Hi, the town has asked our school's project workshop for a small radio-controlled boat that sweeps floating litter off its ponds and fountains. The caretakers use nets from the edge and can't reach the middle. We build one this year, with students, and we look after it ourselves. All materials and outside work should stay under €2,500.

It should collect cans, half-litre bottles, wrappers and loose bottle caps (30 mm), sweep a strip at least 200 mm wide and carry 0.5 kg of wet litter. Collecting speed is about 0.5 m/s, for an hour on a charge, up to 100 m from the driver on the bank, who needs a live picture from the boat. We run everything on 11.1 V packs; plan on 45 W average draw. The shallowest fountain is 180 mm deep with a stone floor. The boat will hit steps and stones: a knock may cost us a cheap part, but the boat must still drive home, and a holed hull must still float. If the radio link drops, the motor stops. Children will be close by, so nothing 12 mm thick may reach the propeller. The caretaker should charge it without opening anything, and change the pack at the waterside with one hex key.

Ready to run it must weigh under 5.5 kg, because one person lifts it out, and it has to fit a van shelf space of 700 x 600 x 420 mm. It lives outdoors and wet. We have a lathe, a small mill, saws, a drill press, a soldering bench and a couple of desktop printers. Around town there are moulders, foundries, sheet metal and welding shops, coaters, print services, board makers and the usual dealers in tube, fasteners, bearings and model parts.

**Design reasoning**

**A basket that has to float level**

The load is small, 0.5 kg, but its place matters. A single hull with a basket ahead would need about 400 mm of the 700 mm for the basket. That leaves 300 mm of hull, with the litter hanging outside it. Two hulls with the basket between them put the load over the buoyancy, so I build a catamaran. A powered conveyor would need another motor in the water, and for half a kilo a fixed basket does the job.

Each deck is 120 mm wide and the boat is 500 mm over the decks, which leaves a 260 mm gap. Under water each hull has a section of about 43 cm² over 52 cm. Two of them displace 4.5 litres, and the thruster and skegs add a little, which suits a boat of about 4.7 kg. It then floats 123 mm above the skegs' soles. The waterplane is about 1,050 cm², so 0.5 kg sinks it another 5 mm.

The basket floor is fifteen 2 mm stainless wires at 17 mm pitch, some 27 mm under water, and the wires turn up into a rear wall. With the whole 5 N on the middle of four wires over 389 mm, each carries 1.25 N x 389 / 4 = 120 N mm, or about 150 MPa. Half-hard wire springs back from that.

**Hulls without a mould**

A moulded or thermoformed hull needs a tool, and the budget can't spread a tool over one boat. I fold each hull from 0.76 mm aluminium 5052, weld in the bow plate, transom and bulkhead, and powder coat it. Shells and decks together weigh about 1 kg. Doubling their sheet would add another kilo and break the 5.5 kg limit.

Thin skin dents, so each hull is filled with about 6 litres of closed-cell foam. The foam backs the sheet and leaves no room for water.

Four skegs carry the boat on the stone floor, 6 mm lower than the propeller's shroud. If the loaded boat's 51 N comes sideways on one sole, the root sees 51 x 68.5 / 97 mm³ = 36 MPa, which weld-softened 5052 bears, as it yields at 65 MPa or more.

**One thruster that will hit a stone**

Two fixed thrusters would steer without a servo, but they double the motor, controller and shroud. One thruster that swivels as the rudder costs less. Its size follows from the 180 mm fountain. A 100 mm propeller at the same cover of water would put the skegs at about 163 mm, and load and stern squat would ground them. I take 60 mm in a 62 mm bore, with the axis 80 mm under water and a plate above to keep air out.

At 0.5 m/s I estimate about 2 N of drag (150 cm² x 125 Pa). With assumed thrust and torque coefficients of 0.3 and 0.03, the propeller gives 4 N at 2,000 rpm for 0.03 N m. The motor, a flooded outer-rotor kit, lasts at 0.08 N m. Full throttle asks about 0.13 N m against a 0.15 N m peak, so it is for short bursts. Driving directly in the water saves a reducer and a shaft seal.

For steering, flow at 1 m/s on the shroud's 30 cm² gives about 1.5 N at 78 mm, or 0.12 N m. A waterproof standard servo lasts at 0.5 N m. It drives a collar on the 7.94 mm stainless shaft through equal 22 mm arms. The lower collar's pin meets hard stops at ±40°, beyond the ±35° used.

The pod hangs on the shaft by a steel bolt and, 14 mm below it, a nylon M3 screw. Two shear planes of about 5 mm² at 45 to 60 MPa part at 6 to 9 N m, which is 55 to 80 N at the pod. The pod then swings aft. At 80 N the shaft sees 80 x 141 / 49 mm³ = 230 MPa at the lower bush, which cold-drawn 316 bar bears (yield at least 350 MPa). Forward thrust afterwards holds the fork against the shaft, so the boat drives home.

**Dry rooms in the beams**

Hatches in the decks would open the hulls 67 mm above the water and take room from the foam. The two cross beams are rectangular tubes, 60 x 38 mm, so I use them as the dry boxes. The ends close with printed caps on rubber seals.

The 11.1 V, 5 Ah pack slides out of the front beam's right end on a tray that docks into its connector. The power board and speed controller ride on a drawer in the rear beam. Leads cross in the left of two conduits, and the right one stays empty. Every lead to the drawer has a loop, so it draws out 180 mm. The motor cable runs from a sealed connector on the mast, in one loop above the water, down inside the strut. The receiver and video transmitter sit in a box on the front beam, with a plastic window for the receiver; the camera and antenna stand on its top.

**Making and building one**

Sheet pieces are cut by laser and folded, with hand-met edges broken. Awkward shapes (pod, shroud, propeller, caps, trays) are sintered in PA12, which needs no tool and no supports. Round bearing pieces are turned, each seat in one chucking with the diameter it must run true to. Servo, motor, controller, radios, camera, glands and connectors are bought.

The hulls are welded, leak tested, coated and foamed. The beams and conduits are joined and the decks screwed on from below, then this bridge is bonded to the hulls. The mast, thruster, box, handles, battery and basket follow. The basket comes off with four screws. The bonded bridge does not come off, which is the price of having no hatches.

**Against the brief**

The model does not yet have three changes named below: the sprung servo saver, the stern guard and the larger pack with its tray.

- Size: met, 624 x 532 x 368 mm over the thruster, charge plug and antenna, in a space of 700 x 600 x 420 mm. The stern guard named under knocks is not in it yet.
- Mass: met on paper. I started from a 4 kg estimate; the tally with cables is about 4.7 kg of the 5.5 kg allowed, without the stern guard and the larger pack. To be weighed.
- 180 mm water: met without the stern guard and the larger pack. Draught is 123 mm empty and 128 mm loaded. I estimate that a full-throttle start squats the stern by some 25 mm more. That leaves 180 - 128 - 25 = 27 mm, of which each 100 g of guard takes about 5 mm, 1 by its weight and 4 by trim.
- Strip of 200 mm: met, 239 mm between the basket's rims.
- Cans and half-litre bottles: not shown yet, and close even empty, with 67 mm under the front beam and 65 mm under two screw heads. Loaded, those heads leave 60 mm, about what a bottle shows above water, so that is to be tested. If one jams, the beams must sit higher. A 1.5 litre bottle does not pass.
- Bottle caps and wrappers: floor gaps are 15 mm. At the basket's rear corners the opening at the surface is about 15 mm, and up to 28 mm loaded and under way; it widens above the water. To be tested; if caps slip out, each corner needs another upright wire.
- 0.5 kg load: met by calculation. The boat sinks 5 mm, and the wires see about 150 MPa, where even soft 304 yields at 205 MPa.
- 0.5 m/s: to be tested.
- One hour at 45 W on 11.1 V: just missed. 55.5 Wh / 45 W = 1.2 h would run the pack flat; with the usual fifth left in it, 0.8 x 55.5 / 45 = 0.99 h, and less as it ages. Before release the tray must take a larger pack. To be tested.
- 100 m range and live picture: to be tested.
- Link loss: the receiver is set to neutral throttle. To be tested at binding.
- Holed hull floats: met, 12 litres of foam under 5.2 kg.
- Knocks: relieved from ahead, with the screw's breaking load to be tested. Missed from astern, where nothing gives way, and from the side, where the blow goes into the servo's gears. Before release the rigid horn must give way to a sprung servo saver that holds 0.5 N m, four times the estimated steering load, but yields before the gears do. Only 10 mm lie between servo and collar, so the servo may have to sit higher, and the blow that then reaches the hard stops is to be tested. Behind the thruster the hulls must also carry a guard, its strength and mass still to be worked out, within the 700 - 624 = 76 mm left on the shelf, and hinged to swing aft only, because the pod, turning about its bolt, sweeps 174 - 106 = 68 mm of that room as it kicks up.
- 12 mm at the propeller: met, gaps are under 4.5 mm. A single ring at each end of the shroud would leave up to 9.5 mm, and a small child's finger is thinner: the test finger for those under three measures 5.6 mm. The main switch goes off before anyone handles the boat, but someone will forget that, so the inlet has two rings and the outlet three. Rings and spokes cover about 27% of the outlet. The thrust they cost, and the weed they catch, are to be tested.
- Outdoors and wet: to be tested at the beams' seals. The box's cover only sheds rain, so the radios in it are coated.
- Charging closed: met, by a lead at the rear left cap.
- Pack change with one key: met. The plug is glued into the tray, so the spare pack gets its own tray, plug and straps. One M3 screw, then cap and tray pull out.
- €2,500: not costed, so not shown. Dealers' prices and the shops' quotes must be added up before anything is ordered. The folded hulls, single thruster, printed pieces and model-trade drives serve it.

Battery and board both sit to the right, so the boat heels slightly. How much deeper that puts the right skegs is still to be worked out, and comes off the 27 mm above. The tips of the propeller's two screws end only 1 mm clear of the motor's windings (48 - 47 mm along the thruster's axis), so before the propeller goes on, the 4 mm they stand out of its seat are to be measured against the 5 mm down the rotor's holes to the windings. A screw that is too long is filed back.

design.py (build123d, millimetres) builds the pieces and their assembly, and ends with product, the parts list, where each made piece names the folder of its shop programs. Its other words: bodies: what moves as one, the first standing still; joins: how the copies of a body hold; joints: a tree, each at 0 in the pose drawn; holds_by: the pair that keeps a setting, or hand, or load; stops: copies that meet at the end of a range; cables: drawn only; order: each copy with the way it comes from, and how far; show: about six seconds of the product at work; carries: the load of its use; yearly: how many are made in a year; spec: the ratings, loads, sizes and flows of such a product; drives: what moves each axis; tools: tool points with their payload. Part 1 of 3:

FILE: design.py
"""Boat: a radio-controlled catamaran that sweeps litter off ponds.

x runs across the boat, y aft from the bow, z up from the skegs' soles.
"""
import math
from functools import cache

from build123d import *


INCH = 25.4
SIDES = (-1, 1)
UP, DOWN, FORE, AFT, LEFT, RIGHT = (0, 0, 1), (0, 0, -1), (0, -1, 0), (0, 1, 0), (-1, 0, 0), (1, 0, 0)
ON_BASE = (Align.CENTER, Align.CENTER, Align.MIN)
HANGING = (Align.CENTER, Align.CENTER, Align.MAX)

# Holes for standard fasteners
M2_CLEAR, M3_CLEAR, M4_CLEAR, M6_CLEAR = 2.2, 3.4, 4.5, 6.4
CLINCH_M3_HOLE, CLINCH_M4_HOLE, RIVET_M3_HOLE, RIVET_M4_HOLE = 4.2, 5.4, 5, 6
RIVET_HEAD, RIVET_GRIP, RIVET_THREAD_L, RIVET_L = 0.5, 3.5, 7, 12  # closed rivet nuts with a small countersunk head, as set
INSERT_HOLE, INSERT_DEPTH, LONG_INSERT_DEPTH = 4, 5.5, 7.5
TAPPING_PILOT, TAPPING_CLEAR, SEAL_WASHER_T = 2.3, 3.2, 0.5

# Pieces too long or too thin for the tumbler have their open edges brushed off by this much before they are welded or coated
EDGE_BREAK = 0.2

# Leads
MAST_LEAD_D, CORE_D = 3, 1.2
MOTOR_LEAD_D, PHASE_D, POWER_D, CHARGE_D, SIGNAL_D, BOX_LEAD_D, VIDEO_D, COAX_D = 5.5, 1.9, 2.8, 2.2, 2.6, 4, 1.4, 1.8
PAIR = 1.5  # half the distance between two leads that run side by side

# Hulls
WIDTH, DECK_W, DECK_T, DECK_Z = 500, 120, 0.76, 190
DECK_L = 530
HULL_X = (WIDTH - DECK_W) / 2
SHEER_Z = DECK_Z - DECK_T
HULL_W, CHINE_Z, BOW_RAKE, BOW_Y = 116, DECK_Z - 45, 35, 3
# The bows are cut away under the chine and the transoms slope out aft, so that the buoyancy lies under the weight:
BOTTOM_W, BOTTOM_Z, ENTRY_RAKE, TRANSOM_Y, TRANSOM_RAKE = 62, DECK_Z - 120, 43, 527, 39
SHELL_T, SHELL_R, SHELL_FLANGE, LAND_L, LAND_PLAY = 0.76, 1.2, 12, 16, 0.1
FLOOR_Z, CEILING_Z = BOTTOM_Z + SHELL_T, SHEER_Z - SHELL_T
BULKHEAD_Y, BULKHEAD_GAP, LIMBER, BULKHEAD_HOLE, BULKHEAD_HOLE_Z = 280, 0.1, 8, 84, DECK_Z - 55
SCREW_POCKET, NUT_POCKET = (10, 3), (12.2, 9.5)  # in the foam
KEEL_T, KEEL_HEAD_Z, KEEL_FOREFOOT = 1.21, DECK_Z - 15, (22, DECK_Z - 91)
KEEL_TAIL_Z, KEEL_END = BOTTOM_Z + 4, 2
# The boat stands on four skegs, 6 lower than the shroud. A doubler leads each one's root moment to the bilges, so it bears 115 N sideways
SKEG_YS, SKEG_T, SKEG_ROOT, SKEG_SOLE, SKEG_R = (175, 555), 2.28, 112, 30, 12
DOUBLER_W, DOUBLER_L, DOUBLER_T, DOUBLER_R = 55, 126, 1.52, 16
SKEG_H = BOTTOM_Z - DOUBLER_T
DECK_SCREW_PITCH, DECK_SCREW_L = 80, 5  # the tips end under the battery's straps

# Beams: 2 3/8 x 1 1/2 inch tube
BEAM_W, BEAM_H, BEAM_WALL, BEAM_R = 2.375 * INCH, 1.5 * INCH, 1.2, 2
FRONT_Y, BEAM_PITCH = 230, 203
FRONT_BEAM_Y = FRONT_Y + BEAM_W / 2
REAR_BEAM_Y = FRONT_BEAM_Y + BEAM_PITCH
BEAM_YS = (FRONT_BEAM_Y, REAR_BEAM_Y)
STERN_Y = REAR_BEAM_Y + BEAM_W / 2
BEAM_TOP, BEAM_MID, BEAM_FLOOR = DECK_Z + BEAM_H, DECK_Z + BEAM_H / 2, DECK_Z + BEAM_WALL
ROOM_W, ROOM_H = BEAM_W - 2 * BEAM_WALL, BEAM_H - 2 * BEAM_WALL
CAP_T = 3
CAP_DEPTH, CAP_PLAY, CAP_WALL, CAP_SCREW_IN = 15.5, 0.4, 4.4, 11.2
GRIP_POCKET, GRIP_BAR, GRIP_WALL = (36, 18, 12), (5, 3.5), 2
MOUTH_LEAD, MOUTH_ANGLE = 0.75, 30  # the seal's lead-in
MOUTH_L = MOUTH_LEAD / math.tan(math.radians(MOUTH_ANGLE))
# The seal seats between the lead-in and the screw's hole, so it never crosses that hole
SEAL_T, SEAL_SQUEEZE, SEAL_HUG, SEAL_IN, SEAL_GROOVE_W, SEAL_GROOVE_DEPTH = 3, 0.6, 0.1, 4.8, 4.4, 2.6
VENT_AT, VENT_D, MEMBRANE_D, MEMBRANE_T = (12, 5), 2.5, 10, 0.3
CONDUIT_X, CONDUIT_D, CONDUIT_HOLE = 196, 7 / 16 * INCH, 11.2
CONDUIT_WALL, CONDUIT_IN, CONDUIT_LINER = 1.2, 3, (7.9, 8.65)
CONDUIT_L = BEAM_PITCH - BEAM_W + 2 * CONDUIT_IN
GLAND_Y, SWITCH_Y, SWITCH_HOLE = 470, 444, 15
GLAND_D, GLAND_H, INLET_D, INLET_H = 16, 25, 12, 19  # snap-in cable glands, sizes M16 and M12
GLAND_HOLE, INLET_HOLE = 41 / 64 * INCH, 12.3
GLAND_DROP, GLAND_LIFT, GLAND_GASKET_T, GLAND_SEAL_L, GLAND_WAY_R = 8, 0.8, 1, 9, 2.4
LEAD_Y, LEAD_Z, LEAD_W, LEAD_H, LEAD_OUT, LEAD_IN, LEAD_WIRE_D = 447, DECK_Z + 11, 9, 5, 17, 12, 3.5

# Handles
HANDLE_X, HANDLE_L = 194, BEAM_PITCH + BEAM_W
HANDLE_Y = FRONT_Y + HANDLE_L / 2
BLOCK_W, BLOCK_L, BLOCK_H, BLOCK_LEDGE, BLOCK_SCREW_IN, RAIL_SCREW_Z = 35, 27, 21, 5, 17, 13
BLOCK_WALL, BLOCK_RIB, BLOCK_POST_D = 2, 8, 11
RAIL_T, RAIL_DEPTH, RAIL_RISE, RAIL_R = 4.76, 13, 53, 335
RUNG_D, RUNG_COUNT, RUNG_STEP = 5 / 16 * INCH, 4, 10
RUNG_HOLE_DEPTH = 9

# Basket
WIRE_D, WIRE_COUNT, WIRE_PITCH, WIRE_Z, WIRE_R = 2, 15, 17, DECK_Z - 94, 4
WIRE_TIP_Y, BASKET_BACK_Y, BASKET_BACK_Z = 32, 464, DECK_Z - 40
CROSS_WIRE_W, CROSS_WIRE_L, CROSS_WIRE_YS = 3, 240, (61, 450)
CROSS_WIRE_T = 2.5  # flat wire, which gives each weld a seat
CROSS_WIRE_Z = WIRE_Z - (WIRE_D + CROSS_WIRE_T) / 2
BASKET_X, BASKET_T, BASKET_R, BASKET_LEDGE = 121.8, 0.61, 0.8, 17
BASKET_BASE_Z = CROSS_WIRE_Z - CROSS_WIRE_T / 2 - BASKET_T
BASKET_YS, BASKET_END_Z, BASKET_WAIST_Z, BASKET_EAR = (59, 452), WIRE_Z + 22, DECK_Z - 44, 9
BOSS_YS, BOSS_Z, BOSS_D = (119, 350), DECK_Z - 27, 9
# The sides are slotted, no wider than the gaps of the grid: (height over the floor, from y, to y)
SIDE_SLOT_W = 14
SIDE_SLOTS = [(10, 66, 156), (10, 162, 252), (10, 258, 348), (10, 354, 445), (28, 78, 156), (28, 162, 252), (28, 258, 348), (28, 354, 424),
              (46, 94, 176), (46, 293, 393)]
BASKET_SLOT = 8.5  # the rear hole takes up the welded hulls' scatter
BOSS_L = HULL_X - HULL_W / 2 - BASKET_X
BOSS_SHANK, BOSS_RELIEF_D, BOSS_RELIEF_L, BOSS_HOLE_DEPTH = 10, 4.6, 2, 8

# Equipment box
BOX_W, BOX_L, BOX_LOW, BOX_HIGH, BOX_STEP = 106, 69, 41, 73, 38
COVER_T, COVER_R, COVER_HEM_Z = 1.21, 1.3, 0.5
COVER_SCREWS = [(-47.5, 16), (-47.5, 23), (47.5, 20), (18, 7), (-47.5, 54), (47.5, 54), (18, 63)]
PANEL_W, PANEL_H, PANEL_T, PANEL_Z, PANEL_SCREW_X = 96, 24, 5, 27, 43
BOX_WALL, BOX_FLOOR, BOX_POST_D, WINDOW_W, WINDOW_H = 2.2, 3, 8, 66, 12
BOX_SCREWS = [(side * 38, y) for side in SIDES for y in (14, 49)]
BOX_INLET, INLET_ROOM_D = (-36, 32), 19
WEEP_HOLES, WEEP_D = [(side * 34, 64.5) for side in SIDES], 3
GROMMET_Z, GROMMET_HOLE = 57, 6.5
RECEIVER, RECEIVER_AT = (35, 22, 12), (-4, 22)
TRANSMITTER, TRANSMITTER_AT = (36, 22, 7), (-5, 51)
ANTENNA_AT, ANTENNA_H, ANTENNA_HEAD_D, ANTENNA_STALK_D = (33, 52), 67, 15, 4
SMA_L, SMA_NUT_H, SMA_PLUG_H, SMA_PLUG_GRIP, SMA_FLATS = 10, 1.8, 12, 5.5, 8
SMA_PLUG_Z = SMA_L - COVER_T - SMA_PLUG_GRIP
SMA_THREAD, SMA_PITCH, SMA_HOLE = INCH / 4, INCH / 36, 6.5  # SMA bulkhead socket, 1/4-36
CAMERA_AT, CAMERA_RISE, CAMERA_W, CAMERA_L = (-24, 56), 19, 19, 12  # 19 mm micro camera with M2 side screws
CAMERA_TILT, CAMERA_LOCK_R, CHEEK_T, CAMERA_BASE_T = 30, 6.5, 2, 4.8
CAMERA_SCREWS, WAVE_WASHER_T = [(side * 5, 3) for side in SIDES], 0.5

# Trays in the beams, battery and power board
BATTERY, BATTERY_X = (145, 47, 24), 120
TRAY_LIFT, TRAY_T, RUNNER_W, STRAP_W, STRAP_T, STRAP_X = 4.6, 1.6, 8.5, 16, 1, 35
TRAY_TOP, TRAY_PLAY, TAB_END = TRAY_LIFT + TRAY_T, 0.5, WIDTH / 2 - CAP_DEPTH - 1
XT60, XT60_GRIP, XT60_PITCH = (16, 16, 8), 8, 7.2  # XT60: the plug enters the socket by half its length
XT60_CUP_D, XT60_CUP_L, XT60_WAY = 5.3, 5, 13.5  # its solder cups in their shrink sleeves, and the channel that takes them
DOCK_X, DOCK_L, DOCK_CHEEK, NOSE_W = BATTERY_X - 96, 22, 12, 21
DOCK_SCREWS = [(9, side * 19) for side in SIDES]
BOARD_TRAY_X, BOARD_TRAY_L, BOARD_TRAY_W = 93, 186, 52
TRAY_PAD_L, TRAY_CHEEK_T = 10, 2
TAB_RAIL_W, TAB_BAR_T, TAB_BRACE_L = 4, 3, 20
CONTROLLER, CONTROLLER_X = (45, 24, 9), 27
BOARD_L, BOARD_W, BOARD_T, BOARD_R, BOARD_X, BOARD_LIFT, BOARD_HOLE = 100, 50, 1.6, 2, 135, 4, 3.2
XT30_PITCH, MR30_PITCH, XH_PITCH = 5, 3.5, 2.5
BOARD_SCREWS = [(x, side * 21) for x in (-26, 46) for side in SIDES]
BOARD_PLUGS = {"battery": (-50, 15), "controller": (-50, 0), "switch": (-50, -15.7), "charge": (-13, 20.5), "throttle": (0, 20.5),
               "servo": (14, 20.5), "box": (44, 3.5)}

# Mast
STEER_Y, STEER_RANGE, STEER_STOP = 518, 35, 40
FOOT_W, FOOT_TOP, FOOT_T, FOOT_R = 67, DECK_Z + 66, 3.04, 3.2
FOOT_SHELF_Z, FOOT_SHELF_END, FOOT_SHELF_R = DECK_Z, 31, 14
FOOT_SCREW_X = 24
FOOT_SCREWS = [(side * FOOT_SCREW_X, DECK_Z + z) for side in SIDES for z in (13, 30)]
GUSSET_T, GUSSET_TOP_L = 1.21, 18
PHASE_PLUG, PHASE_PLUG_AT, PHASE_PLUG_GRIP, PHASE_PITCH = (10, 16, 19), (-13, DECK_Z - 2), 8, 4.5  # each half of the thruster's connector
SOCKET_FLANGE, SOCKET_SCREWS, CORD_GRIP_L = (2.5, 19, 9), [(y, DECK_Z + 7) for y in (-1, 9)], 7
MAST_W, MAST_TOP, MAST_T, MAST_R, MAST_BOLT_X, MAST_BOLT_Z = 54, DECK_Z + 97, 2.28, 2.4, 25, DECK_Z + 53
MAST_BOTTOM, MAST_END = DECK_Z + 40, 39
MOUNT_YS, MOUNT_T, MOUNT_WALL_W, MOUNT_WALL_H, MOUNT_FLOOR = (-17.5, 37), 6, 29, 14, 1.5
SERVO_W, SERVO_L, SERVO_H, SERVO_MID_Y, SERVO_LUG_T, SERVO_DROP = 20, 40, 36, 10, 2.5, 10.5
SERVO_SCREWS = [(side * 5, SERVO_MID_Y + end * 24) for side in SIDES for end in SIDES]  # standard servo, holes 48 x 10
SERVO_Z, SERVO_PLAY = MAST_TOP + MOUNT_FLOOR, 0.8
NUT_PLATE_W, NUT_PLATE_L, NUT_PLATE_T = 18, 6, 4.76
GUARD_W, GUARD_Y, GUARD_Z, GUARD_WALL = 49, -16.5, DECK_Z + 65, 1.4

# Steering gear
SHAFT_D, SHAFT_BORE, SHAFT_FLAT, SHAFT_CHAMFER = 5 / 16 * INCH, 8, 0.5, 0.5
TUBE_D, TUBE_BORE, TUBE_L, TUBE_PILOT, TUBE_FLANGE_D, TUBE_FLANGE_T, TUBE_PCD = 15, 10, 72, 4, 32, 6, 24
BUSH_L, BUSH_FLANGE_D, BUSH_FLANGE_T, BUSH_PRESS = 12, 14, 2, 0.08
BUSH_BORE = 8.12  # it closes to 8.02 when the bush is pressed in
COLLAR_D, COLLAR_T, COLLAR_ARM, COLLAR_TIP_D, COLLAR_PLAY, PIN_D, PIN_HOLE, STOP_SLOT_W = 20, 7.94, 22, 10, 0.3, 4, 3.97, 5
TUBE_Z = FOOT_SHELF_Z - TUBE_PILOT
COLLAR_ZS = (TUBE_Z - BUSH_FLANGE_T - COLLAR_PLAY - COLLAR_T, TUBE_Z + TUBE_L + BUSH_FLANGE_T)

# Thruster, measured aft from a point of its own axis, POD_SET_BACK behind the steering axis
POD_D, NOSE_TIP = 34, -31
THRUST_Z, POD_SET_BACK = 43, 24
POD_FRONT, POD_BORE, POD_WALL_Y, POD_SEAT, POD_END, POD_SKIRT_D = -14, 27, 18, 22, 32, 31.8
NOSE_SPIGOT, NOSE_SCREW_Y, NOSE_SCREW_X, PRINT_PLAY = 9, -9.5, 16.2, 0.3
STRUT_T, STRUT_CHORD, STRUT_L, STRUT_Y, STRUT_RAKE = 14, 32, 99, 6.5, 13  # it runs up through the surface
# The pod hangs in a fork on a steel bolt and a nylon shear screw. That parts at 6 to 9 N m, 50 to 80 N on the pod, and the pod swings aft and up;
# the shaft bears 155 N there. Forward thrust then holds the fork's back against the shaft, and the boat runs home
FORK_W, FORK_YS, FORK_ZS, PIVOT_Z, SHEAR_R, SHAFT_TAIL, CROSS_HOLE = 15, (-7, 9.5), (86, 118), 111, 14, 5, 3.2
CROSS_BOLT_ZS, SOCKET_Z = (PIVOT_Z - SHEAR_R, PIVOT_Z), PIVOT_Z - SHEAR_R - SHAFT_TAIL
WIRE_WAY_D, WIRE_WAY_AFT, WIRE_WAY_Y, WIRE_WAY_R, POTTING_D, POTTING_L = 6, 7, 10, 9.7, 9, 25
ARM_ANGLES, LUG_W, LUG_YS, LUG_RS, SHROUD_PAD_R = (45, 135, 225, 315), 8, (34, 44), (26.5, 34), 37.5
SHROUD_Y, SHROUD_L, SHROUD_BORE, SHROUD_D = 34, 40, 62, 74
PLATE_W, PLATE_YS, PLATE_Z, PLATE_T, PLATE_R, PLATE_WEB = 64, (4, 82), 38.5, 1.8, 18, 5  # anti-ventilation plate
# The screens' gaps stay under 4.5, which keeps a small child's finger off the blades
SCREEN_T, SCREEN_L, INLET_RINGS, OUTLET_RING_RS, OUTLET_SPOKES = 1.6, 5, ((22, 31), (27.8, 35)), (15.5, 21, 26.5), 6
PROP_D, PROP_Y, PROP_PITCH, PROP_BLADES, HUB_END, HUB_END_D, TAIL_L = 60, 56, 42, 3, 64, 26, 18
BLADE_ROWS = [(11, 15, 3.2), (17, 19, 2.8), (24, 23, 2.2), (31, 25, 1.8)]  # radius, chord, thickness
HUB_LIP_Y, HUB_LIP_D, PROP_SCREW_X, PROP_SCREW_SEAT, TAIL_SCREW_SEAT = 29.5, 30.4, 8, 6, 5
BASE_D, BASE_T, BASE_PILOT_D, BASE_PILOT_L, BASE_PCD, BASE_WIRE_HOLE, LINER_BORE = 28, 6, 13, 3, 20, 5.8, 5
BASE_TUBE_D, BASE_L, BASE_SHOULDER, BASE_BORE = 11, 25, 9, 7.8
BEARING_BORE, BEARING_D, BEARING_W, BEARING_SEAT = 4, 9, 4, 8.993  # 684-2RS ball bearing in a J7 seat
STATOR_D, STATOR_L, ROTOR_D, ROTOR_BORE, ROTOR_YS, ROTOR_END_T = 23, 14, 28, 23.6, (30, 52), 4
SHIM_T, CLIP_T = 0.5, 0.6
SHAFT_Z = THRUST_Z + SOCKET_Z
SHAFT_L = COLLAR_ZS[1] + COLLAR_T - SHAFT_Z
SHAFT_FLATS = [(z + COLLAR_T / 2 - SHAFT_Z, 6.35) for z in COLLAR_ZS]


def at(point, way=UP, x_way=None):
    """The place whose z points along way."""
    return Location(Plane(origin=point, x_dir=x_way, z_dir=way))


def polar(radius, angle):
    return radius * math.cos(math.radians(angle)), radius * math.sin(math.radians(angle))


def turned(*points):
    """Half the section of a round piece, as (radius, z)."""
    with BuildSketch(Plane.XZ) as half:
        Polygon(*points, align=None)
    return half.sketch


def folded(plane, points, thickness, radius):
    """The section of a bent sheet whose middle runs through points."""
    with BuildSketch(plane) as section:
        with BuildLine():
            FilletPolyline(*points, radius=radius + thickness / 2)
        trace(line_width=thickness)
    return section.sketch


def border(faces):
    """The edges round a sheet's side, which its bends part into several faces."""
    edges = [edge for face in faces for edge in face.outer_wire().edges()]
    return [edge for edge in edges if edges.count(edge) == 1]


# ---------------------------------------------------------------- hulls

def rake(height, angle):
    return height * math.tan(math.radians(angle))


def stem_y(z):
    """Where the raked bow meets the shell at height z."""
    return BOW_Y + rake(CEILING_Z - max(z, CHINE_Z), BOW_RAKE) + rake(max(CHINE_Z - z, 0), ENTRY_RAKE)


HEEL_Y = TRANSOM_Y + rake(CEILING_Z - FLOOR_Z, TRANSOM_RAKE)
STEM = [(stem_y(z), z) for z in (FLOOR_Z, CHINE_Z, CEILING_Z)]
HULL_HALF = [(BOTTOM_W / 2, BOTTOM_Z), (HULL_W / 2, CHINE_Z), (HULL_W / 2, SHEER_Z)]
LAND_YS = (BOW_Y, TRANSOM_Y - LAND_L)


def both_sides(half):
    return [*half, *[(-x, y) for x, y in reversed(half)]]


def hull_profile():
    """The shell from the side, between the inner faces of bow plate and transom."""
    with BuildSketch(Plane.YZ) as profile:
        Polygon((HEEL_Y, 0), (HEEL_Y, FLOOR_Z), (TRANSOM_Y, CEILING_Z), (TRANSOM_Y, DECK_Z), (BOW_Y, DECK_Z), *reversed(STEM), (stem_y(FLOOR_Z), 0), align=None)
    return profile.sketch


def hull_section(plane=Plane.XY, inset=0):
    with BuildSketch(plane) as section:
        Polygon(*both_sides(HULL_HALF), align=None)
        fillet(section.vertices(), SHELL_R + SHELL_T)
        if inset:
            offset(amount=-inset)
    return section.sketch


@cache
def hull_shell_blank():
    stern = Plane.XZ.offset(-HEEL_Y)
    with BuildPart() as shell:
        extrude(hull_section(stern), amount=HEEL_Y)
        extrude(hull_section(stern, SHELL_T), amount=HEEL_Y, mode=Mode.SUBTRACT)
        with Locations((0, HEEL_Y / 2, SHEER_Z)):
            Box(HULL_W - 2 * SHELL_FLANGE, HEEL_Y, 4 * SHELL_T, mode=Mode.SUBTRACT)
        extrude(hull_profile(), amount=HULL_W, both=True, mode=Mode.INTERSECT)
        with Locations(*[at((HULL_W / 2, y, BOSS_Z), RIGHT) for y in BOSS_YS]):
            Hole(M6_CLEAR / 2, 2 * SHELL_T)
    return shell.part


@cache
def make_left_hull_shell():
    """The bottom's two ends stand out under bow plate and transom."""
    with BuildPart() as shell:
        add(hull_shell_blank())
        chamfer(shell.edges().filter_by(Axis.X).group_by(Axis.Z)[0], EDGE_BREAK)
    return shell.part


def make_right_hull_shell():
    with BuildPart() as shell:
        add(make_left_hull_shell())
        mirror(about=Plane.YZ, mode=Mode.REPLACE)
    return shell.part


def bow_plate_blank():
    """Folded once, at the chine."""
    (foot, knuckle, _), head = STEM, (stem_y(SHEER_Z), SHEER_Z)
    low, high = (Vector(polar(SHELL_T / 2, 180 + angle)) for angle in (ENTRY_RAKE, BOW_RAKE))
    mitre = (low + high) / (1 + math.cos(math.radians(ENTRY_RAKE - BOW_RAKE)))
    with BuildPart() as plate:
        extrude(folded(Plane.YZ, [low + foot, mitre + knuckle, high + head], SHELL_T, SHELL_R), amount=HULL_W / 2, both=True)
        fillet(plate.edges().filter_by(lambda edge: edge.length < 2 * SHELL_T and edge.center().Z > CEILING_Z), 1)
        with BuildSketch(Plane.XZ):
            Polygon(*both_sides([*HULL_HALF[:2], (HULL_W / 2 + 1, CHINE_Z + 5), (HULL_W / 2 + 1, DECK_Z)]), align=None)
        extrude(amount=-HEEL_Y, mode=Mode.INTERSECT)
    return plate.part


def make_bow_plate():
    """Only the outer edges are broken: the inner ones close on the shell for the weld."""
    with BuildPart() as plate:
        add(bow_plate_blank())
        chamfer(border(plate.faces().filter_by(lambda face: face.normal_at().Y < 0 and face.normal_at().Z < 0)), EDGE_BREAK)
    return plate.part


def transom_blank():
    slant = 1 / math.cos(math.radians(TRANSOM_RAKE))
    half = [(BOTTOM_W / 2, 0), (HULL_W / 2, (CHINE_Z - FLOOR_Z) * slant), (HULL_W / 2, (CEILING_Z - FLOOR_Z) * slant)]
    with BuildPart() as transom:
        with BuildSketch() as outline:
            Polygon(*both_sides(half), align=None)
            fillet(outline.vertices(), 1)
        extrude(amount=SHELL_T)
    return transom.part


def make_transom():
    with BuildPart() as transom:
        add(transom_blank())
        chamfer(transom.edges().group_by(Axis.Z)[0], EDGE_BREAK)
    return transom.part


def make_deck_land():
    """Welded across each end of the hull, level with the side flanges, so that the deck is bonded on a wide land all round"""
    with BuildPart() as land:
        Box(HULL_W - 2 * (SHELL_FLANGE + LAND_PLAY), LAND_L, SHELL_T, align=(Align.CENTER, Align.MIN, Align.MIN))
    return land.part


def cross_wall(inset):
    with BuildPart() as wall:
        extrude(hull_section(inset=inset), amount=SHELL_T)
        # The foam runs through these holes, and the corner ones clear the shell's bends
        with Locations(*[(side * (BOTTOM_W / 2 - SHELL_T), FLOOR_Z) for side in SIDES]):
            Hole(LIMBER)
        with Locations((0, BULKHEAD_HOLE_Z)):
            Hole(BULKHEAD_HOLE / 2)
    return wall.part


def make_bulkhead():
    return cross_wall(SHELL_T + BULKHEAD_GAP)


def make_keel():
    """The thin fin on the bow plate; it ends above the hull's bottom and carries no weight."""
    high, low = (SHELL_T / math.cos(math.radians(angle)) for angle in (BOW_RAKE, ENTRY_RAKE))
    head, tail = Vector(stem_y(KEEL_HEAD_Z) - high, KEEL_HEAD_Z), Vector(stem_y(KEEL_TAIL_Z) - low, KEEL_TAIL_Z)
    knuckle_z = CHINE_Z - (low - high) / (rake(1, ENTRY_RAKE) - rake(1, BOW_RAKE))
    with BuildPart() as keel:
        with BuildSketch() as outline:
            Polygon(head, head - Vector(polar(KEEL_END, BOW_RAKE)), KEEL_FOREFOOT, tail - Vector(polar(KEEL_END, ENTRY_RAKE)), tail,
                    (stem_y(knuckle_z) - low, knuckle_z), align=None)
            fillet(outline.vertices().sort_by_distance(KEEL_FOREFOOT)[0], 3)
        extrude(amount=KEEL_T)
    return keel.part


def make_skeg():
    with BuildPart() as skeg:
        with BuildSketch() as outline:
            Polygon(*both_sides([(SKEG_SOLE / 2, 0), (SKEG_ROOT / 2, SKEG_H)]), align=None)
            fillet(outline.vertices().group_by(Axis.Y)[0], SKEG_R)
        extrude(amount=SKEG_T)
    return skeg.part


def make_skeg_doubler():
    """Lies on the hull's bottom from bilge to bilge, and is seal welded all round."""
    with BuildPart() as doubler:
        with BuildSketch():
            RectangleRounded(DOUBLER_W, DOUBLER_L, DOUBLER_R)
        extrude(amount=DOUBLER_T)
    return doubler.part


DECK_SCREWS = [(side * DECK_SCREW_PITCH / 2, y) for side in SIDES for y in BEAM_YS]


def deck_blank():
    with BuildPart() as deck:
        with BuildSketch():
            with Locations((0, DECK_L / 2)):
                RectangleRounded(DECK_W, DECK_L, 1.5)
            with Locations(*DECK_SCREWS):
                Circle(M4_CLEAR / 2, mode=Mode.SUBTRACT)
        extrude(amount=DECK_T)
    return deck.part


def make_deck():
    with BuildPart() as deck:
        add(deck_blank())
        chamfer(border(deck.faces().filter_by(Plane.XY)), EDGE_BREAK)
    return deck.part


def make_hull_foam():
    """Poured into the open hull and trimmed level with the flanges: it backs the thin skin, and leaves no room for water or air"""
    with BuildPart() as foam:
        extrude(hull_section(Plane.XZ, SHELL_T), amount=-HEEL_Y)
        extrude(hull_profile(), amount=HULL_W, both=True, mode=Mode.INTERSECT)
        with Locations((0, LAND_YS[0] + LAND_L, CEILING_Z)):
            Box(HULL_W - 2 * SHELL_FLANGE, LAND_YS[1] - LAND_YS[0] - LAND_L, SHELL_T, align=(Align.CENTER, Align.MIN, Align.MIN))
        with Locations(at((0, BULKHEAD_Y, 0), FORE, RIGHT)):
            add(cross_wall(SHELL_T), mode=Mode.SUBTRACT)
        with Locations(*[(x, y, SHEER_Z) for x, y in DECK_SCREWS]):
            Cylinder(SCREW_POCKET[0] / 2, SCREW_POCKET[1], align=HANGING, mode=Mode.SUBTRACT)
        # The room of the bosses' nuts is left on both sides, so that one shape serves both hulls
        with Locations(*[at((side * (HULL_W / 2 - SHELL_T), y, BOSS_Z), (side, 0, 0)) for side in SIDES for y in BOSS_YS]):
            Hole(NUT_POCKET[0] / 2, NUT_POCKET[1])
    return foam.part


# ---------------------------------------------------------------- beams

def beam_holes(outer_edge):
    """Holes that both beams have, as (point, way in, diameter); outer_edge is -1 on the front beam and 1 on the rear one."""
    holes = [((side * HULL_X + row * DECK_SCREW_PITCH / 2, 0, 0), UP, CLINCH_M4_HOLE) for side in SIDES for row in SIDES]
    holes += [((side * HANDLE_X, outer_edge * (BEAM_W / 2 - BLOCK_SCREW_IN), BEAM_H), DOWN, CLINCH_M4_HOLE) for side in SIDES]
    holes += [((side * CONDUIT_X, -outer_edge * BEAM_W / 2, BEAM_H / 2), (0, outer_edge, 0), CONDUIT_HOLE) for side in SIDES]
    return holes + [((side * (WIDTH / 2 - CAP_SCREW_IN), BEAM_W / 2, BEAM_H / 2), FORE, M3_CLEAR) for side in SIDES]


# Clinch nuts lie within 100 of an end, where a horn anvil reaches and the trays must pass; those amidships are rivet nuts, set from outside
RIVET_HOLES = (RIVET_M3_HOLE, RIVET_M4_HOLE)
FRONT_BEAM_HOLES = [
    *beam_holes(-1),
    *[((x, y - BEAM_W / 2, BEAM_H), DOWN, RIVET_M3_HOLE) for x, y in BOX_SCREWS],
    ((BOX_INLET[0], BOX_INLET[1] - BEAM_W / 2, BEAM_H), DOWN, INLET_HOLE),
    *[((DOCK_X - x, y, 0), UP, M3_CLEAR) for x, y in DOCK_SCREWS]]
REAR_BEAM_HOLES = [
    *beam_holes(1),
    *[((x, BEAM_W / 2, z - DECK_Z), FORE, RIVET_M4_HOLE) for x, z in FOOT_SCREWS],
    ((0, GLAND_Y - REAR_BEAM_Y, BEAM_H), DOWN, GLAND_HOLE),
    ((0, SWITCH_Y - REAR_BEAM_Y, BEAM_H), DOWN, SWITCH_HOLE)]


def beam(holes):
    with BuildPart() as tube:
        with BuildSketch(Plane.YZ):
            with Locations((0, BEAM_H / 2)):
                RectangleRounded(BEAM_W, BEAM_H, BEAM_R)
                RectangleRounded(ROOM_W, ROOM_H, BEAM_R - BEAM_WALL, mode=Mode.SUBTRACT)
        extrude(amount=WIDTH / 2, both=True)
        for side in SIDES:
            for inward, flare in ((0, MOUTH_LEAD), (MOUTH_L, 0)):
                with BuildSketch(Plane.YZ.offset(side * (WIDTH / 2 - inward))):
                    with Locations((0, BEAM_H / 2)):
                        RectangleRounded(ROOM_W + 2 * flare, ROOM_H + 2 * flare, BEAM_R - BEAM_WALL + flare)
            loft(ruled=True, mode=Mode.SUBTRACT)
        for point, way, d in holes:
            with Locations(at(point, way)):
                Hole(d / 2, 2 * BEAM_WALL)
                if d in RIVET_HOLES:
                    Cone(d / 2 + RIVET_HEAD, d / 2, RIVET_HEAD, align=ON_BASE, mode=Mode.SUBTRACT)
    return tube.part


def make_front_beam():
    return beam(FRONT_BEAM_HOLES)


def make_rear_beam():
    """The left end lies open round its flush cap; the other beam ends are covered."""
    with BuildPart() as tube:
        add(beam(REAR_BEAM_HOLES))
        chamfer(tube.faces().sort_by(Axis.X)[0].outer_wire().edges(), EDGE_BREAK)
    return tube.part


def make_conduit():
    with BuildPart() as conduit:
        Cylinder(CONDUIT_D / 2, CONDUIT_L)
        Hole(CONDUIT_D / 2 - CONDUIT_WALL)
    return conduit.part


@cache
def cap_plug():
    """The part of a cap that lies in the beam: z runs inward from the beam's end, x aft."""
    w, h = ROOM_W - 2 * CAP_PLAY, ROOM_H - 2 * CAP_PLAY
    with BuildPart() as plug:
        with BuildSketch():
            RectangleRounded(w, h, 1)
        extrude(amount=CAP_DEPTH)
        chamfer(plug.edges().group_by(Axis.Z)[-1], 0.6)
        with BuildSketch(Plane.XY.offset(SEAL_IN)):
            Rectangle(BEAM_W, BEAM_H)
            RectangleRounded(w - 2 * SEAL_GROOVE_DEPTH, h - 2 * SEAL_GROOVE_DEPTH, 1, mode=Mode.SUBTRACT)
        extrude(amount=SEAL_GROOVE_W / 2, both=True, mode=Mode.SUBTRACT)
        with BuildSketch(Plane.XY.offset(CAP_T)):
            RectangleRounded(w - 2 * CAP_WALL, h - 2 * CAP_WALL, 2)
            with Locations((w / 2, 0)):
                RectangleRounded(16, 10, 2, mode=Mode.SUBTRACT)
        extrude(amount=CAP_DEPTH, mode=Mode.SUBTRACT)
        # The screw's boss bears on the beam's wall
        with Locations(at((ROOM_W / 2, 0, CAP_SCREW_IN), RIGHT)):
            Cylinder(3.5, 2 * CAP_PLAY, align=HANGING)
            Hole(INSERT_HOLE / 2, INSERT_DEPTH)
    return plug.part


def make_end_cap():
    with BuildPart() as cap:
        with BuildSketch():
            RectangleRounded(BEAM_W, BEAM_H, BEAM_R)
        extrude(amount=-CAP_T)
        chamfer(cap.edges().group_by(Axis.Z)[0], 0.5)
        add(cap_plug())
        # A finger hooks behind the bar across this pocket and pulls the cap out straight
        for wall, mode in ((GRIP_WALL, Mode.ADD), (0, Mode.SUBTRACT)):
            with BuildSketch(Plane.XY.offset(-CAP_T)):
                RectangleRounded(GRIP_POCKET[0] + 2 * wall, GRIP_POCKET[1] + 2 * wall, 5 + wall)
            extrude(amount=GRIP_POCKET[2] + wall, mode=mode)
        with BuildSketch(Plane.XZ):
            with Locations((0, GRIP_BAR[1] / 2 - CAP_T)):
                RectangleRounded(*GRIP_BAR, 1.2)
        extrude(amount=GRIP_POCKET[1] / 2, both=True)
    return cap.part


def make_lead_cap():
    with BuildPart() as cap:
        add(cap_plug())
        # The lead is potted in a long collar, which takes its pull
        for wall, mode in ((4, Mode.ADD), (0.4, Mode.SUBTRACT)):
            with BuildSketch():
                with Locations((LEAD_Y - REAR_BEAM_Y, LEAD_Z - BEAM_MID)):
                    SlotOverall(LEAD_W + wall, LEAD_H + wall)
            extrude(amount=LEAD_IN, mode=mode)
        # A screw in this blind insert pulls the flush cap out straight
        Cylinder(BOX_POST_D / 2, INSERT_DEPTH + GRIP_WALL, align=ON_BASE)
        Hole(INSERT_HOLE / 2, INSERT_DEPTH)
        # Both beams breathe through a membrane behind this hole
        with Locations(VENT_AT):
            Hole(VENT_D / 2, CAP_T)
    return cap.part


def make_cap_seal():
    """40 Shore A, greased; larger than the beam's bore all round, so that it also fills the sharp corners, and smaller than its groove's floor, so that it stays in."""
    floor = 2 * (CAP_PLAY + SEAL_GROOVE_DEPTH + SEAL_HUG)
    with BuildPart() as seal:
        with BuildSketch():
            RectangleRounded(ROOM_W + 2 * SEAL_SQUEEZE, ROOM_H + 2 * SEAL_SQUEEZE, BEAM_R - BEAM_WALL + SEAL_SQUEEZE)
            RectangleRounded(ROOM_W - floor, ROOM_H - floor, 1, mode=Mode.SUBTRACT)
        extrude(amount=SEAL_T)
    return seal.part


def pull_tab(start, end, width, height, brace=0):
    """Two rails that run on from a tray, and a finger bar across their ends; a brace of that length ties the bar's top to each rail."""
    rails, back = [side * (width - TAB_RAIL_W) / 2 for side in SIDES], end - math.copysign(TAB_BAR_T, end)
    with BuildPart() as tab:
        with Locations(*[((start + end) / 2, y) for y in rails]):
            Box(abs(end - start), TAB_RAIL_W, TRAY_TOP, align=ON_BASE)
        with Locations(((back + end) / 2, 0, TRAY_LIFT)):
            Box(TAB_BAR_T, width, height, align=ON_BASE)
        if brace:
            with BuildSketch(*[Plane.XZ.offset(y) for y in rails]):
                Polygon((back, TRAY_TOP), (back - math.copysign(brace, end), TRAY_TOP), (back, TRAY_LIFT + height), align=None)
            extrude(amount=TAB_RAIL_W / 2, both=True)
    return tab.part


def make_battery_tray():
    """Pack, plug and tray slide out of the right end as one; the cap bears on the pull tab and keeps the plug docked."""
    length, width, _ = BATTERY
    end, nose, stop_l = length / 2 + 3.5, BATTERY_X - DOCK_X, 13.5
    with BuildPart() as tray:
        Box(2 * end, width, TRAY_TOP, align=ON_BASE)
        # At each corner a pad guides the tray, and a cheek keeps the pack clear of the beam's roof
        with GridLocations(2 * end - stop_l, 0, 2, 1):
            Box(stop_l, ROOM_W - 2 * TRAY_PLAY, TRAY_TOP, align=ON_BASE)
            Box(stop_l, width + 6, ROOM_H - 2 * TRAY_PLAY, align=ON_BASE)
        with Locations((0, 0, TRAY_TOP)):
            Box(length + 1, width + 1, ROOM_H, align=ON_BASE, mode=Mode.SUBTRACT)
        with Locations((0, 0, TRAY_TOP + XT60[2])):
            Box(2 * end, width + 1, ROOM_H, align=ON_BASE, mode=Mode.SUBTRACT)
        Box(2 * end, width - 2 * RUNNER_W, TRAY_LIFT, align=ON_BASE, mode=Mode.SUBTRACT)
        with GridLocations(2 * STRAP_X, 0, 2, 1):
            Box(STRAP_W + 2, width, TRAY_LIFT, align=ON_BASE, mode=Mode.SUBTRACT)
        with GridLocations(2 * STRAP_X + 42, 0, 2, 1):
            Hole(8)
        Hole(11)
        with Locations((nose, 0, TRAY_LIFT)):
            Box(nose - end, NOSE_W, TRAY_T + XT60[2], align=(Align.MAX, Align.CENTER, Align.MIN))
        with Locations((nose, 0, TRAY_TOP)):
            Box(XT60_GRIP, XT60[1] + PRINT_PLAY, XT60[2], align=(Align.MAX, Align.CENTER, Align.MIN), mode=Mode.SUBTRACT)
            Box(nose - length / 2, XT60_WAY, XT60[2], align=(Align.MAX, Align.CENTER, Align.MIN), mode=Mode.SUBTRACT)
        # The bar draws the XT60 out of its socket, so it is braced
        add(pull_tab(-end, BATTERY_X - TAB_END, width, 12, TAB_BRACE_L))
    return tray.part


def make_battery_dock():
    """x = 0 is the mouth of the socket; two cheeks lead the tray's nose onto it."""
    ahead, width, gap = (Align.MIN, Align.CENTER, Align.MIN), BATTERY[1], NOSE_W + 2 * PRINT_PLAY
    with BuildPart() as dock:
        Box(DOCK_L, width, TRAY_TOP, align=ahead)
        Box(DOCK_L, width - 2 * RUNNER_W, TRAY_LIFT, align=ahead, mode=Mode.SUBTRACT)
        with BuildSketch(Plane.XY.offset(TRAY_LIFT)) as fork:
            with Locations((-DOCK_CHEEK, 0)):
                Rectangle(DOCK_CHEEK + DOCK_L, gap + 6, align=(Align.MIN, Align.CENTER))
                Rectangle(DOCK_CHEEK, gap, align=(Align.MIN, Align.CENTER), mode=Mode.SUBTRACT)
            chamfer(fork.vertices().group_by(Axis.X)[0].sort_by(Axis.Y)[1:3], 1.5)
        extrude(amount=TRAY_T + XT60[2])
        with Locations((0, 0, TRAY_TOP)):
            Box(XT60[0], XT60[1] + PRINT_PLAY, XT60[2], align=ahead, mode=Mode.SUBTRACT)
            Box(DOCK_L, XT60_WAY, XT60[2], align=ahead, mode=Mode.SUBTRACT)
        with Locations(*DOCK_SCREWS):
            Hole(INSERT_HOLE / 2)
    return dock.part


def make_board_tray():
    """A drawer without screws: pads guide it, its inner cheek stops on the mast's rivet nuts, and the cap bears on the pull tab."""
    pads = (FOOT_SCREW_X + RIVET_M4_HOLE / 2 + 1.2 - BOARD_TRAY_X, BOARD_TRAY_L / 2 - TRAY_PAD_L)
    posts = [(BOARD_X - BOARD_TRAY_X + x, y, TRAY_TOP + BOARD_LIFT) for x, y in BOARD_SCREWS]
    with BuildPart() as tray:
        with BuildSketch():
            RectangleRounded(BOARD_TRAY_L, BOARD_TRAY_W, 3)
        extrude(amount=TRAY_TOP)
        for x in pads:
            with Locations((x, ROOM_W / 2 - TRAY_PLAY)):
                for width, height in ((ROOM_W - 2 * TRAY_PLAY, TRAY_TOP), (TRAY_CHEEK_T, ROOM_H - 2 * TRAY_PLAY)):
                    Box(TRAY_PAD_L, width, height, align=(Align.MIN, Align.MAX, Align.MIN))
        Box(BOARD_TRAY_L, BOARD_TRAY_W - 2 * RUNNER_W - 1, TRAY_LIFT, align=ON_BASE, mode=Mode.SUBTRACT)
        with BuildSketch():
            with Locations((BOARD_X - BOARD_TRAY_X, 0)):
                RectangleRounded(BOARD_L - 24, 26, 5)
        extrude(amount=TRAY_TOP, mode=Mode.SUBTRACT)
        with Locations(*posts):
            Cylinder(3.7, BOARD_LIFT, align=HANGING)
            Hole(INSERT_HOLE / 2, INSERT_DEPTH)
        add(pull_tab(BOARD_TRAY_L / 2, TAB_END - BOARD_TRAY_X, BOARD_TRAY_W - 6, 7))
    return tray.part


def make_power_board():
    with BuildPart() as board:
        with BuildSketch():
            RectangleRounded(BOARD_L, BOARD_W, BOARD_R)
            with Locations(*BOARD_SCREWS):
                Circle(BOARD_HOLE / 2, mode=Mode.SUBTRACT)
        extrude(amount=BOARD_T)
    return board.part


# ---------------------------------------------------------------- handles

RUNG_R = RAIL_R - RAIL_DEPTH / 2
RUNGS = [Vector(0, RAIL_RISE - RAIL_R) + Vector(polar(RUNG_R, 90 + (k - (RUNG_COUNT - 1) / 2) * RUNG_STEP)) for k in range(RUNG_COUNT)]
RAIL_FEET = [Vector(end * (HANDLE_L - BLOCK_L) / 2, RAIL_SCREW_Z) for end in SIDES]


def make_handle_block():
    """y runs inward from the beam's outer edge."""
    with BuildPart() as block:
        with Locations((0, BLOCK_L / 2)):
            Box(BLOCK_W, BLOCK_L, BLOCK_H, align=ON_BASE)
            chamfer(block.edges().group_by(Axis.Z)[-1], 0.5)
            Box(BLOCK_W + 2 * RAIL_T, BLOCK_L, BLOCK_LEDGE - PRINT_PLAY, align=ON_BASE)
        # Cored from below, round the screw's post and the inserts' rib
        with BuildSketch():
            with Locations((0, BLOCK_L / 2)):
                RectangleRounded(BLOCK_W - 2 * BLOCK_WALL, BLOCK_L - 2 * BLOCK_WALL, 2)
                Rectangle(BLOCK_W, BLOCK_RIB, mode=Mode.SUBTRACT)
            with Locations((0, BLOCK_SCREW_IN)):
                Circle(BLOCK_POST_D / 2, mode=Mode.SUBTRACT)
        extrude(amount=BLOCK_H - BLOCK_WALL, mode=Mode.SUBTRACT)
        with Locations((0, BLOCK_SCREW_IN)):
            Hole(M4_CLEAR / 2)
        with Locations(*[at((side * BLOCK_W / 2, BLOCK_L / 2, RAIL_SCREW_Z), (side, 0, 0)) for side in SIDES]):
            Hole(INSERT_HOLE / 2, LONG_INSERT_DEPTH)
    return block.part


def make_handle_rail():
    with BuildPart() as rail:
        with BuildSketch() as outline:
            with Locations((0, BLOCK_LEDGE)):
                Rectangle(HANDLE_L, RAIL_RISE, align=(Align.CENTER, Align.MIN))
            with Locations((0, RAIL_RISE - RAIL_R)):
                Circle(RAIL_R, mode=Mode.INTERSECT)
            with BuildSketch(mode=Mode.SUBTRACT):
                Rectangle(HANDLE_L - 2 * BLOCK_L, 2 * RAIL_RISE)
                with Locations((0, RAIL_RISE - RAIL_R)):
                    Circle(RAIL_R - RAIL_DEPTH, mode=Mode.INTERSECT)
            _, *shoulders = outline.vertices().group_by(Axis.Y)
            fillet([corner for row in shoulders for corner in row], 8)
            fillet(outline.vertices().group_by(Axis.Y)[0], 4)
            with Locations(*RUNGS, *RAIL_FEET):
                Circle(M3_CLEAR / 2, mode=Mode.SUBTRACT)
        extrude(amount=RAIL_T)
    return rail.part


def make_handle_rung():
    with BuildPart() as rung:
        Cylinder(RUNG_D / 2, BLOCK_W)
        chamfer(rung.edges().filter_by(GeomType.CIRCLE), 0.3)
        with Locations(*[(0, 0, end * BLOCK_W / 2) for end in SIDES]):
            Hole(1.5, RUNG_HOLE_DEPTH)
    return rung.part

# ---------------------------------------------------------------- basket

def make_basket_wire():
    """Half-hard drawn wire, which springs back from a full load on four wires."""
    with BuildPart() as wire:
        with BuildLine(Plane.YZ):
            FilletPolyline((0, 0), (BASKET_BACK_Y - WIRE_TIP_Y, 0), (BASKET_BACK_Y - WIRE_TIP_Y, BASKET_BACK_Z - WIRE_Z), radius=WIRE_R)
        with BuildSketch(Plane.XZ):
            Circle(WIRE_D / 2)
        sweep()
    return wire.part


def make_cross_wire():
    with BuildPart() as wire:
        Box(CROSS_WIRE_L, CROSS_WIRE_W, CROSS_WIRE_T)
    return wire.part


def basket_outline(base, grown=0.0):
    (front, back), top = BASKET_YS, BOSS_Z + BASKET_EAR
    with BuildSketch(Plane.YZ) as outline:
        Polygon((front, base), (back, base), (back, BASKET_END_Z), (BOSS_YS[1] + 15, top), (BOSS_YS[1] - 15, top),
                (sum(BOSS_YS) / 2, BASKET_WAIST_Z), (BOSS_YS[0] + 15, top), (BOSS_YS[0] - 10, top), (front, BASKET_END_Z), align=None)
        fillet(outline.vertices().group_by(Axis.Y)[2], 200)
        fillet(outline.vertices().group_by(Axis.Y)[-1], 25)
        fillet(outline.vertices().group_by(Axis.Y)[1], 10)
        if grown:
            offset(amount=grown, kind=Kind.INTERSECTION)
    return outline.sketch


def rim_line():
    """From the foot of the side's front edge over its top to the foot of its rear edge; the wire lies flush with the outer face, to pass the bosses."""
    return Wire(basket_outline(WIRE_Z + WIRE_D, math.sqrt(BASKET_T * (WIRE_D - BASKET_T))).edges().sort_by(Axis.Z)[1:])


def make_rim_wire():
    """Covers the side sheet's edge where hands rake the litter out."""
    line = rim_line()
    with BuildPart() as rim:
        with BuildSketch(Plane(line @ 0, z_dir=line % 0)):
            Circle(WIRE_D / 2)
        sweep(path=line)
    return rim.part


@cache
def basket_side_blank():
    """x = 0 is the outer face, which bears on the bosses."""
    (front, back), top = BASKET_YS, BOSS_Z + BASKET_EAR
    middle = [(-BASKET_LEDGE, BASKET_BASE_Z + BASKET_T / 2), (-BASKET_T / 2, BASKET_BASE_Z + BASKET_T / 2), (-BASKET_T / 2, top)]
    with BuildPart() as side:
        extrude(folded(Plane.XZ.offset(-back), middle, BASKET_T, BASKET_R), amount=back - front, dir=FORE)
        extrude(basket_outline(0), amount=2 * BASKET_LEDGE, both=True, mode=Mode.INTERSECT)
        with BuildSketch(Plane.YZ):
            with Locations((BOSS_YS[0], BOSS_Z)):
                Circle(M4_CLEAR / 2)
            with Locations((BOSS_YS[1], BOSS_Z)):
                SlotOverall(BASKET_SLOT, M4_CLEAR)
            for height, start, end in SIDE_SLOTS:
                with Locations(((start + end) / 2, WIRE_Z + height)):
                    SlotOverall(end - start, SIDE_SLOT_W)
        extrude(amount=-BASKET_T, mode=Mode.SUBTRACT)
    return side.part


@cache
def make_right_basket_side():
    """The inner edge of the top stays square, for the rim wire's weld."""
    with BuildPart() as side:
        add(basket_side_blank())
        inner, outer = side.faces().filter_by(Plane.YZ).sort_by(Axis.X)[-2:]
        slots = [edge for face in (inner, outer) for hole in face.inner_wires() if hole.length > math.pi * SIDE_SLOT_W for edge in hole.edges()]
        chamfer(slots + side.edges().filter_by(Axis.Y).group_by(Axis.X)[0], EDGE_BREAK)
    return side.part


def make_left_basket_side():
    with BuildPart() as side:
        add(make_right_basket_side())
        mirror(about=Plane.YZ, mode=Mode.REPLACE)
    return side.part


BOSS_SHANK_OUTLINE = [(2.3, -BOSS_SHANK), (3, 0.7 - BOSS_SHANK), (3, -BOSS_RELIEF_L)]


def make_basket_boss():
    """z = 0 is the shoulder on the hull's side; the M4 hole is blind, so the hull stays tight."""
    with BuildPart() as boss:
        revolve(turned((0, -BOSS_SHANK), *BOSS_SHANK_OUTLINE, (BOSS_RELIEF_D / 2, -BOSS_RELIEF_L), (BOSS_RELIEF_D / 2, 0),
                       (BOSS_D / 2, 0), (BOSS_D / 2, BOSS_L), (0, BOSS_L)))
        chamfer(boss.edges().group_by(Axis.Z)[-1], 0.3)
        with Locations((0, 0, BOSS_L)):
            Hole(2, BOSS_HOLE_DEPTH)
    return boss.part


# ---------------------------------------------------------------- equipment box

def cover_top(y):
    return BOX_LOW if y < BOX_STEP else BOX_HIGH


CAMERA_FEET = [(CAMERA_AT[0] + x, CAMERA_AT[1] + y) for x, y in CAMERA_SCREWS]


def make_box_cover():
    t = COVER_T / 2
    middle = [(t, COVER_HEM_Z), (t, BOX_LOW - t), (BOX_STEP + t, BOX_LOW - t), (BOX_STEP + t, BOX_HIGH - t), (BOX_L, BOX_HIGH - t)]
    with BuildPart() as cover:
        extrude(folded(Plane.YZ, middle, COVER_T, COVER_R), amount=BOX_W / 2, both=True)
        with BuildSketch(Plane.XZ):
            with Locations((0, PANEL_Z)):
                RectangleRounded(WINDOW_W, WINDOW_H, 2)
                with GridLocations(2 * PANEL_SCREW_X, 0, 2, 1):
                    Circle(M3_CLEAR / 2)
        extrude(amount=-COVER_T, mode=Mode.SUBTRACT)
        with Locations(*COVER_SCREWS, *CAMERA_FEET):
            Hole(M3_CLEAR / 2)
        with Locations(ANTENNA_AT):
            Hole(SMA_HOLE / 2)
    return cover.part


def make_box_frame():
    t, front = COVER_T, COVER_T + BOX_WALL
    with BuildPart() as frame:
        with BuildSketch(Plane.YZ) as side:
            riser = BOX_STEP + t + PRINT_PLAY
            Polygon((t, 0), (BOX_L, 0), (BOX_L, BOX_HIGH - t), (riser, BOX_HIGH - t), (riser, BOX_LOW - t), (t, BOX_LOW - t), align=None)
            fillet([corner for corner in side.vertices() if corner.Y > 0 and corner.X < BOX_L - 1], COVER_R + PRINT_PLAY)
        extrude(amount=BOX_W / 2, both=True)
        with Locations((0, front, BOX_FLOOR)):
            Box(BOX_W - 2 * BOX_WALL, BOX_L - BOX_WALL - front, BOX_HIGH, align=(Align.CENTER, Align.MIN, Align.MIN), mode=Mode.SUBTRACT)
        with BuildSketch(Plane.XZ.offset(-t)):
            with Locations((0, PANEL_Z)):
                RectangleRounded(WINDOW_W, WINDOW_H, 2)
        extrude(amount=-BOX_WALL, mode=Mode.SUBTRACT)
        for x, y in COVER_SCREWS:
            with Locations((x, y, cover_top(y) - t)):
                Cylinder(BOX_POST_D / 2, cover_top(y) - t, align=HANGING)
                Hole(INSERT_HOLE / 2, INSERT_DEPTH)
        with Locations(*[at((side * PANEL_SCREW_X, t, PANEL_Z), FORE) for side in SIDES]):
            Cylinder(BOX_POST_D / 2, 7, align=HANGING)
            Hole(INSERT_HOLE / 2, INSERT_DEPTH)
        # Low rims locate the two radios
        for (length, width, _), (x, y) in ((RECEIVER, RECEIVER_AT), (TRANSMITTER, TRANSMITTER_AT)):
            with Locations((x, y, BOX_FLOOR)):
                Box(length + 4, width + 4, 2, align=ON_BASE)
                Box(length + 0.8, width + 0.8, 2, align=ON_BASE, mode=Mode.SUBTRACT)
        with Locations(*BOX_SCREWS):
            Hole(M3_CLEAR / 2, BOX_FLOOR)
        with Locations(BOX_INLET):
            Hole(INLET_ROOM_D / 2, BOX_FLOOR)
        # The cover only sheds rain: what gets in drains here, behind the beam
        with Locations(*WEEP_HOLES):
            Hole(WEEP_D / 2, BOX_FLOOR)
        with Locations(at((CAMERA_AT[0], BOX_L, GROMMET_Z), AFT)):
            Hole(GROMMET_HOLE / 2, BOX_WALL)
    return frame.part


def make_front_panel():
    """A plastic window for the receiver's aerial; it comes off to reach the bind button."""
    with BuildPart() as panel:
        with BuildSketch():
            RectangleRounded(PANEL_W, PANEL_H, 3)
        extrude(amount=PANEL_T)
        chamfer(panel.edges().group_by(Axis.Z)[-1], 0.6)
        with BuildSketch(Plane.XY.offset(PANEL_T)):
            RectangleRounded(WINDOW_W + 8, WINDOW_H + 2, 2)
        extrude(amount=-1, mode=Mode.SUBTRACT)
        with GridLocations(2 * PANEL_SCREW_X, 0, 2, 1):
            Hole(M3_CLEAR / 2)
    return panel.part


def make_camera_bracket():
    """The origin is the camera's pivot."""
    with BuildPart() as bracket:
        with BuildSketch(Plane.YZ):
            with BuildLine():
                Polyline((-4, 0), (-4, -CAMERA_RISE), (9, -CAMERA_RISE), (9, -8), (3.2, 2.4))
                RadiusArc((3.2, 2.4), (-4, 0), -4)
            make_face()
            Circle(M2_CLEAR / 2, mode=Mode.SUBTRACT)
            SlotArc(Edge.make_circle(CAMERA_LOCK_R, start_angle=270, end_angle=270 + CAMERA_TILT), M2_CLEAR, mode=Mode.SUBTRACT)
        extrude(amount=CAMERA_W / 2 + CHEEK_T, both=True)
        with Locations((0, 0, CAMERA_BASE_T - CAMERA_RISE)):
            Box(CAMERA_W, 2 * CAMERA_W, 2 * CAMERA_RISE, align=ON_BASE, mode=Mode.SUBTRACT)
        with Locations(*CAMERA_SCREWS):
            Hole(INSERT_HOLE / 2)
    return bracket.part


# ---------------------------------------------------------------- mast and steering gear, about the steering axis

FOOT_Y = STERN_Y - STEER_Y
MAST_Y = FOOT_Y + FOOT_T
TUBE_SCREWS = [polar(TUBE_PCD / 2, angle) for angle in ARM_ANGLES]
STOP_ARC = STEER_STOP - math.degrees((STOP_SLOT_W - PIN_D) / 2 / COLLAR_ARM)


def make_mast_foot():
    t = FOOT_T / 2
    middle = [(FOOT_Y + t, FOOT_TOP), (FOOT_Y + t, FOOT_SHELF_Z - t), (FOOT_SHELF_END, FOOT_SHELF_Z - t)]
    with BuildPart() as foot:
        extrude(folded(Plane.YZ, middle, FOOT_T, FOOT_R), amount=FOOT_W / 2, both=True)
        fillet(foot.edges().filter_by(Axis.Z).group_by(Axis.Y)[-1], FOOT_SHELF_R)
        fillet(foot.edges().filter_by(Axis.Y).group_by(Axis.Z)[-1], 2)
        with Locations(*[at((x, FOOT_Y, z), FORE) for x, z in FOOT_SCREWS + [(side * MAST_BOLT_X, MAST_BOLT_Z) for side in SIDES]]):
            Hole(M4_CLEAR / 2, FOOT_T)
        with BuildSketch(Plane.XY.offset(FOOT_SHELF_Z)):
            Circle(TUBE_D / 2 + 0.15)
            with Locations(*TUBE_SCREWS):
                Circle(M3_CLEAR / 2)
            # The lower collar's pin stops at the ends of this slot
            SlotArc(Edge.make_circle(COLLAR_ARM, start_angle=90 - STOP_ARC, end_angle=90 + STOP_ARC), STOP_SLOT_W)
        extrude(amount=-FOOT_T, mode=Mode.SUBTRACT)
    return foot.part


def make_mast_gusset():
    """Welded to each edge of the foot; it ties the shelf to the upright leg, and the left one carries the thruster's socket."""
    bottom, end = FOOT_SHELF_Z - FOOT_T, FOOT_SHELF_END - FOOT_SHELF_R
    with BuildPart() as gusset:
        with BuildSketch() as outline:
            Polygon((FOOT_Y, bottom), (end, bottom), (end, FOOT_SHELF_Z + FOOT_T), (FOOT_Y + GUSSET_TOP_L, FOOT_TOP), (FOOT_Y, FOOT_TOP), align=None)
            fillet(outline.vertices().sort_by_distance((FOOT_Y, bottom))[0], FOOT_R + FOOT_T)
            fillet(outline.vertices().group_by(Axis.Y)[-1], 2)
            with Locations(*SOCKET_SCREWS):
                Circle(CLINCH_M3_HOLE / 2, mode=Mode.SUBTRACT)
        extrude(amount=GUSSET_T)
    return gusset.part


def make_mast_bracket():
    t = MAST_T / 2
    middle = [(MAST_Y + t, MAST_BOTTOM), (MAST_Y + t, MAST_TOP - t), (MAST_END, MAST_TOP - t)]
    with BuildPart() as bracket:
        extrude(folded(Plane.YZ, middle, MAST_T, MAST_R), amount=MAST_W / 2, both=True)
        fillet(bracket.edges().filter_by(Axis.Z).group_by(Axis.Y)[-1], 3)
        with BuildSketch(Plane.XZ.offset(-MAST_Y)):
            with Locations((0, MAST_BOTTOM)):
                RectangleRounded(FOOT_W - 2, FOOT_TOP - MAST_BOTTOM, 2, align=(Align.CENTER, Align.MIN))
        extrude(amount=-MAST_T)
        with Locations(*[at((side * MAST_BOLT_X, MAST_Y, MAST_BOLT_Z), FORE) for side in SIDES]):
            Hole(M4_CLEAR / 2, MAST_T)
        with BuildSketch(Plane.XY.offset(MAST_TOP)):
            with Locations((0, SERVO_MID_Y)):
                RectangleRounded(SERVO_W + SERVO_PLAY, SERVO_L + SERVO_PLAY, 1)
            with Locations(*SERVO_SCREWS):
                Circle(M3_CLEAR / 2)
        extrude(amount=-MAST_T, mode=Mode.SUBTRACT)
    return bracket.part
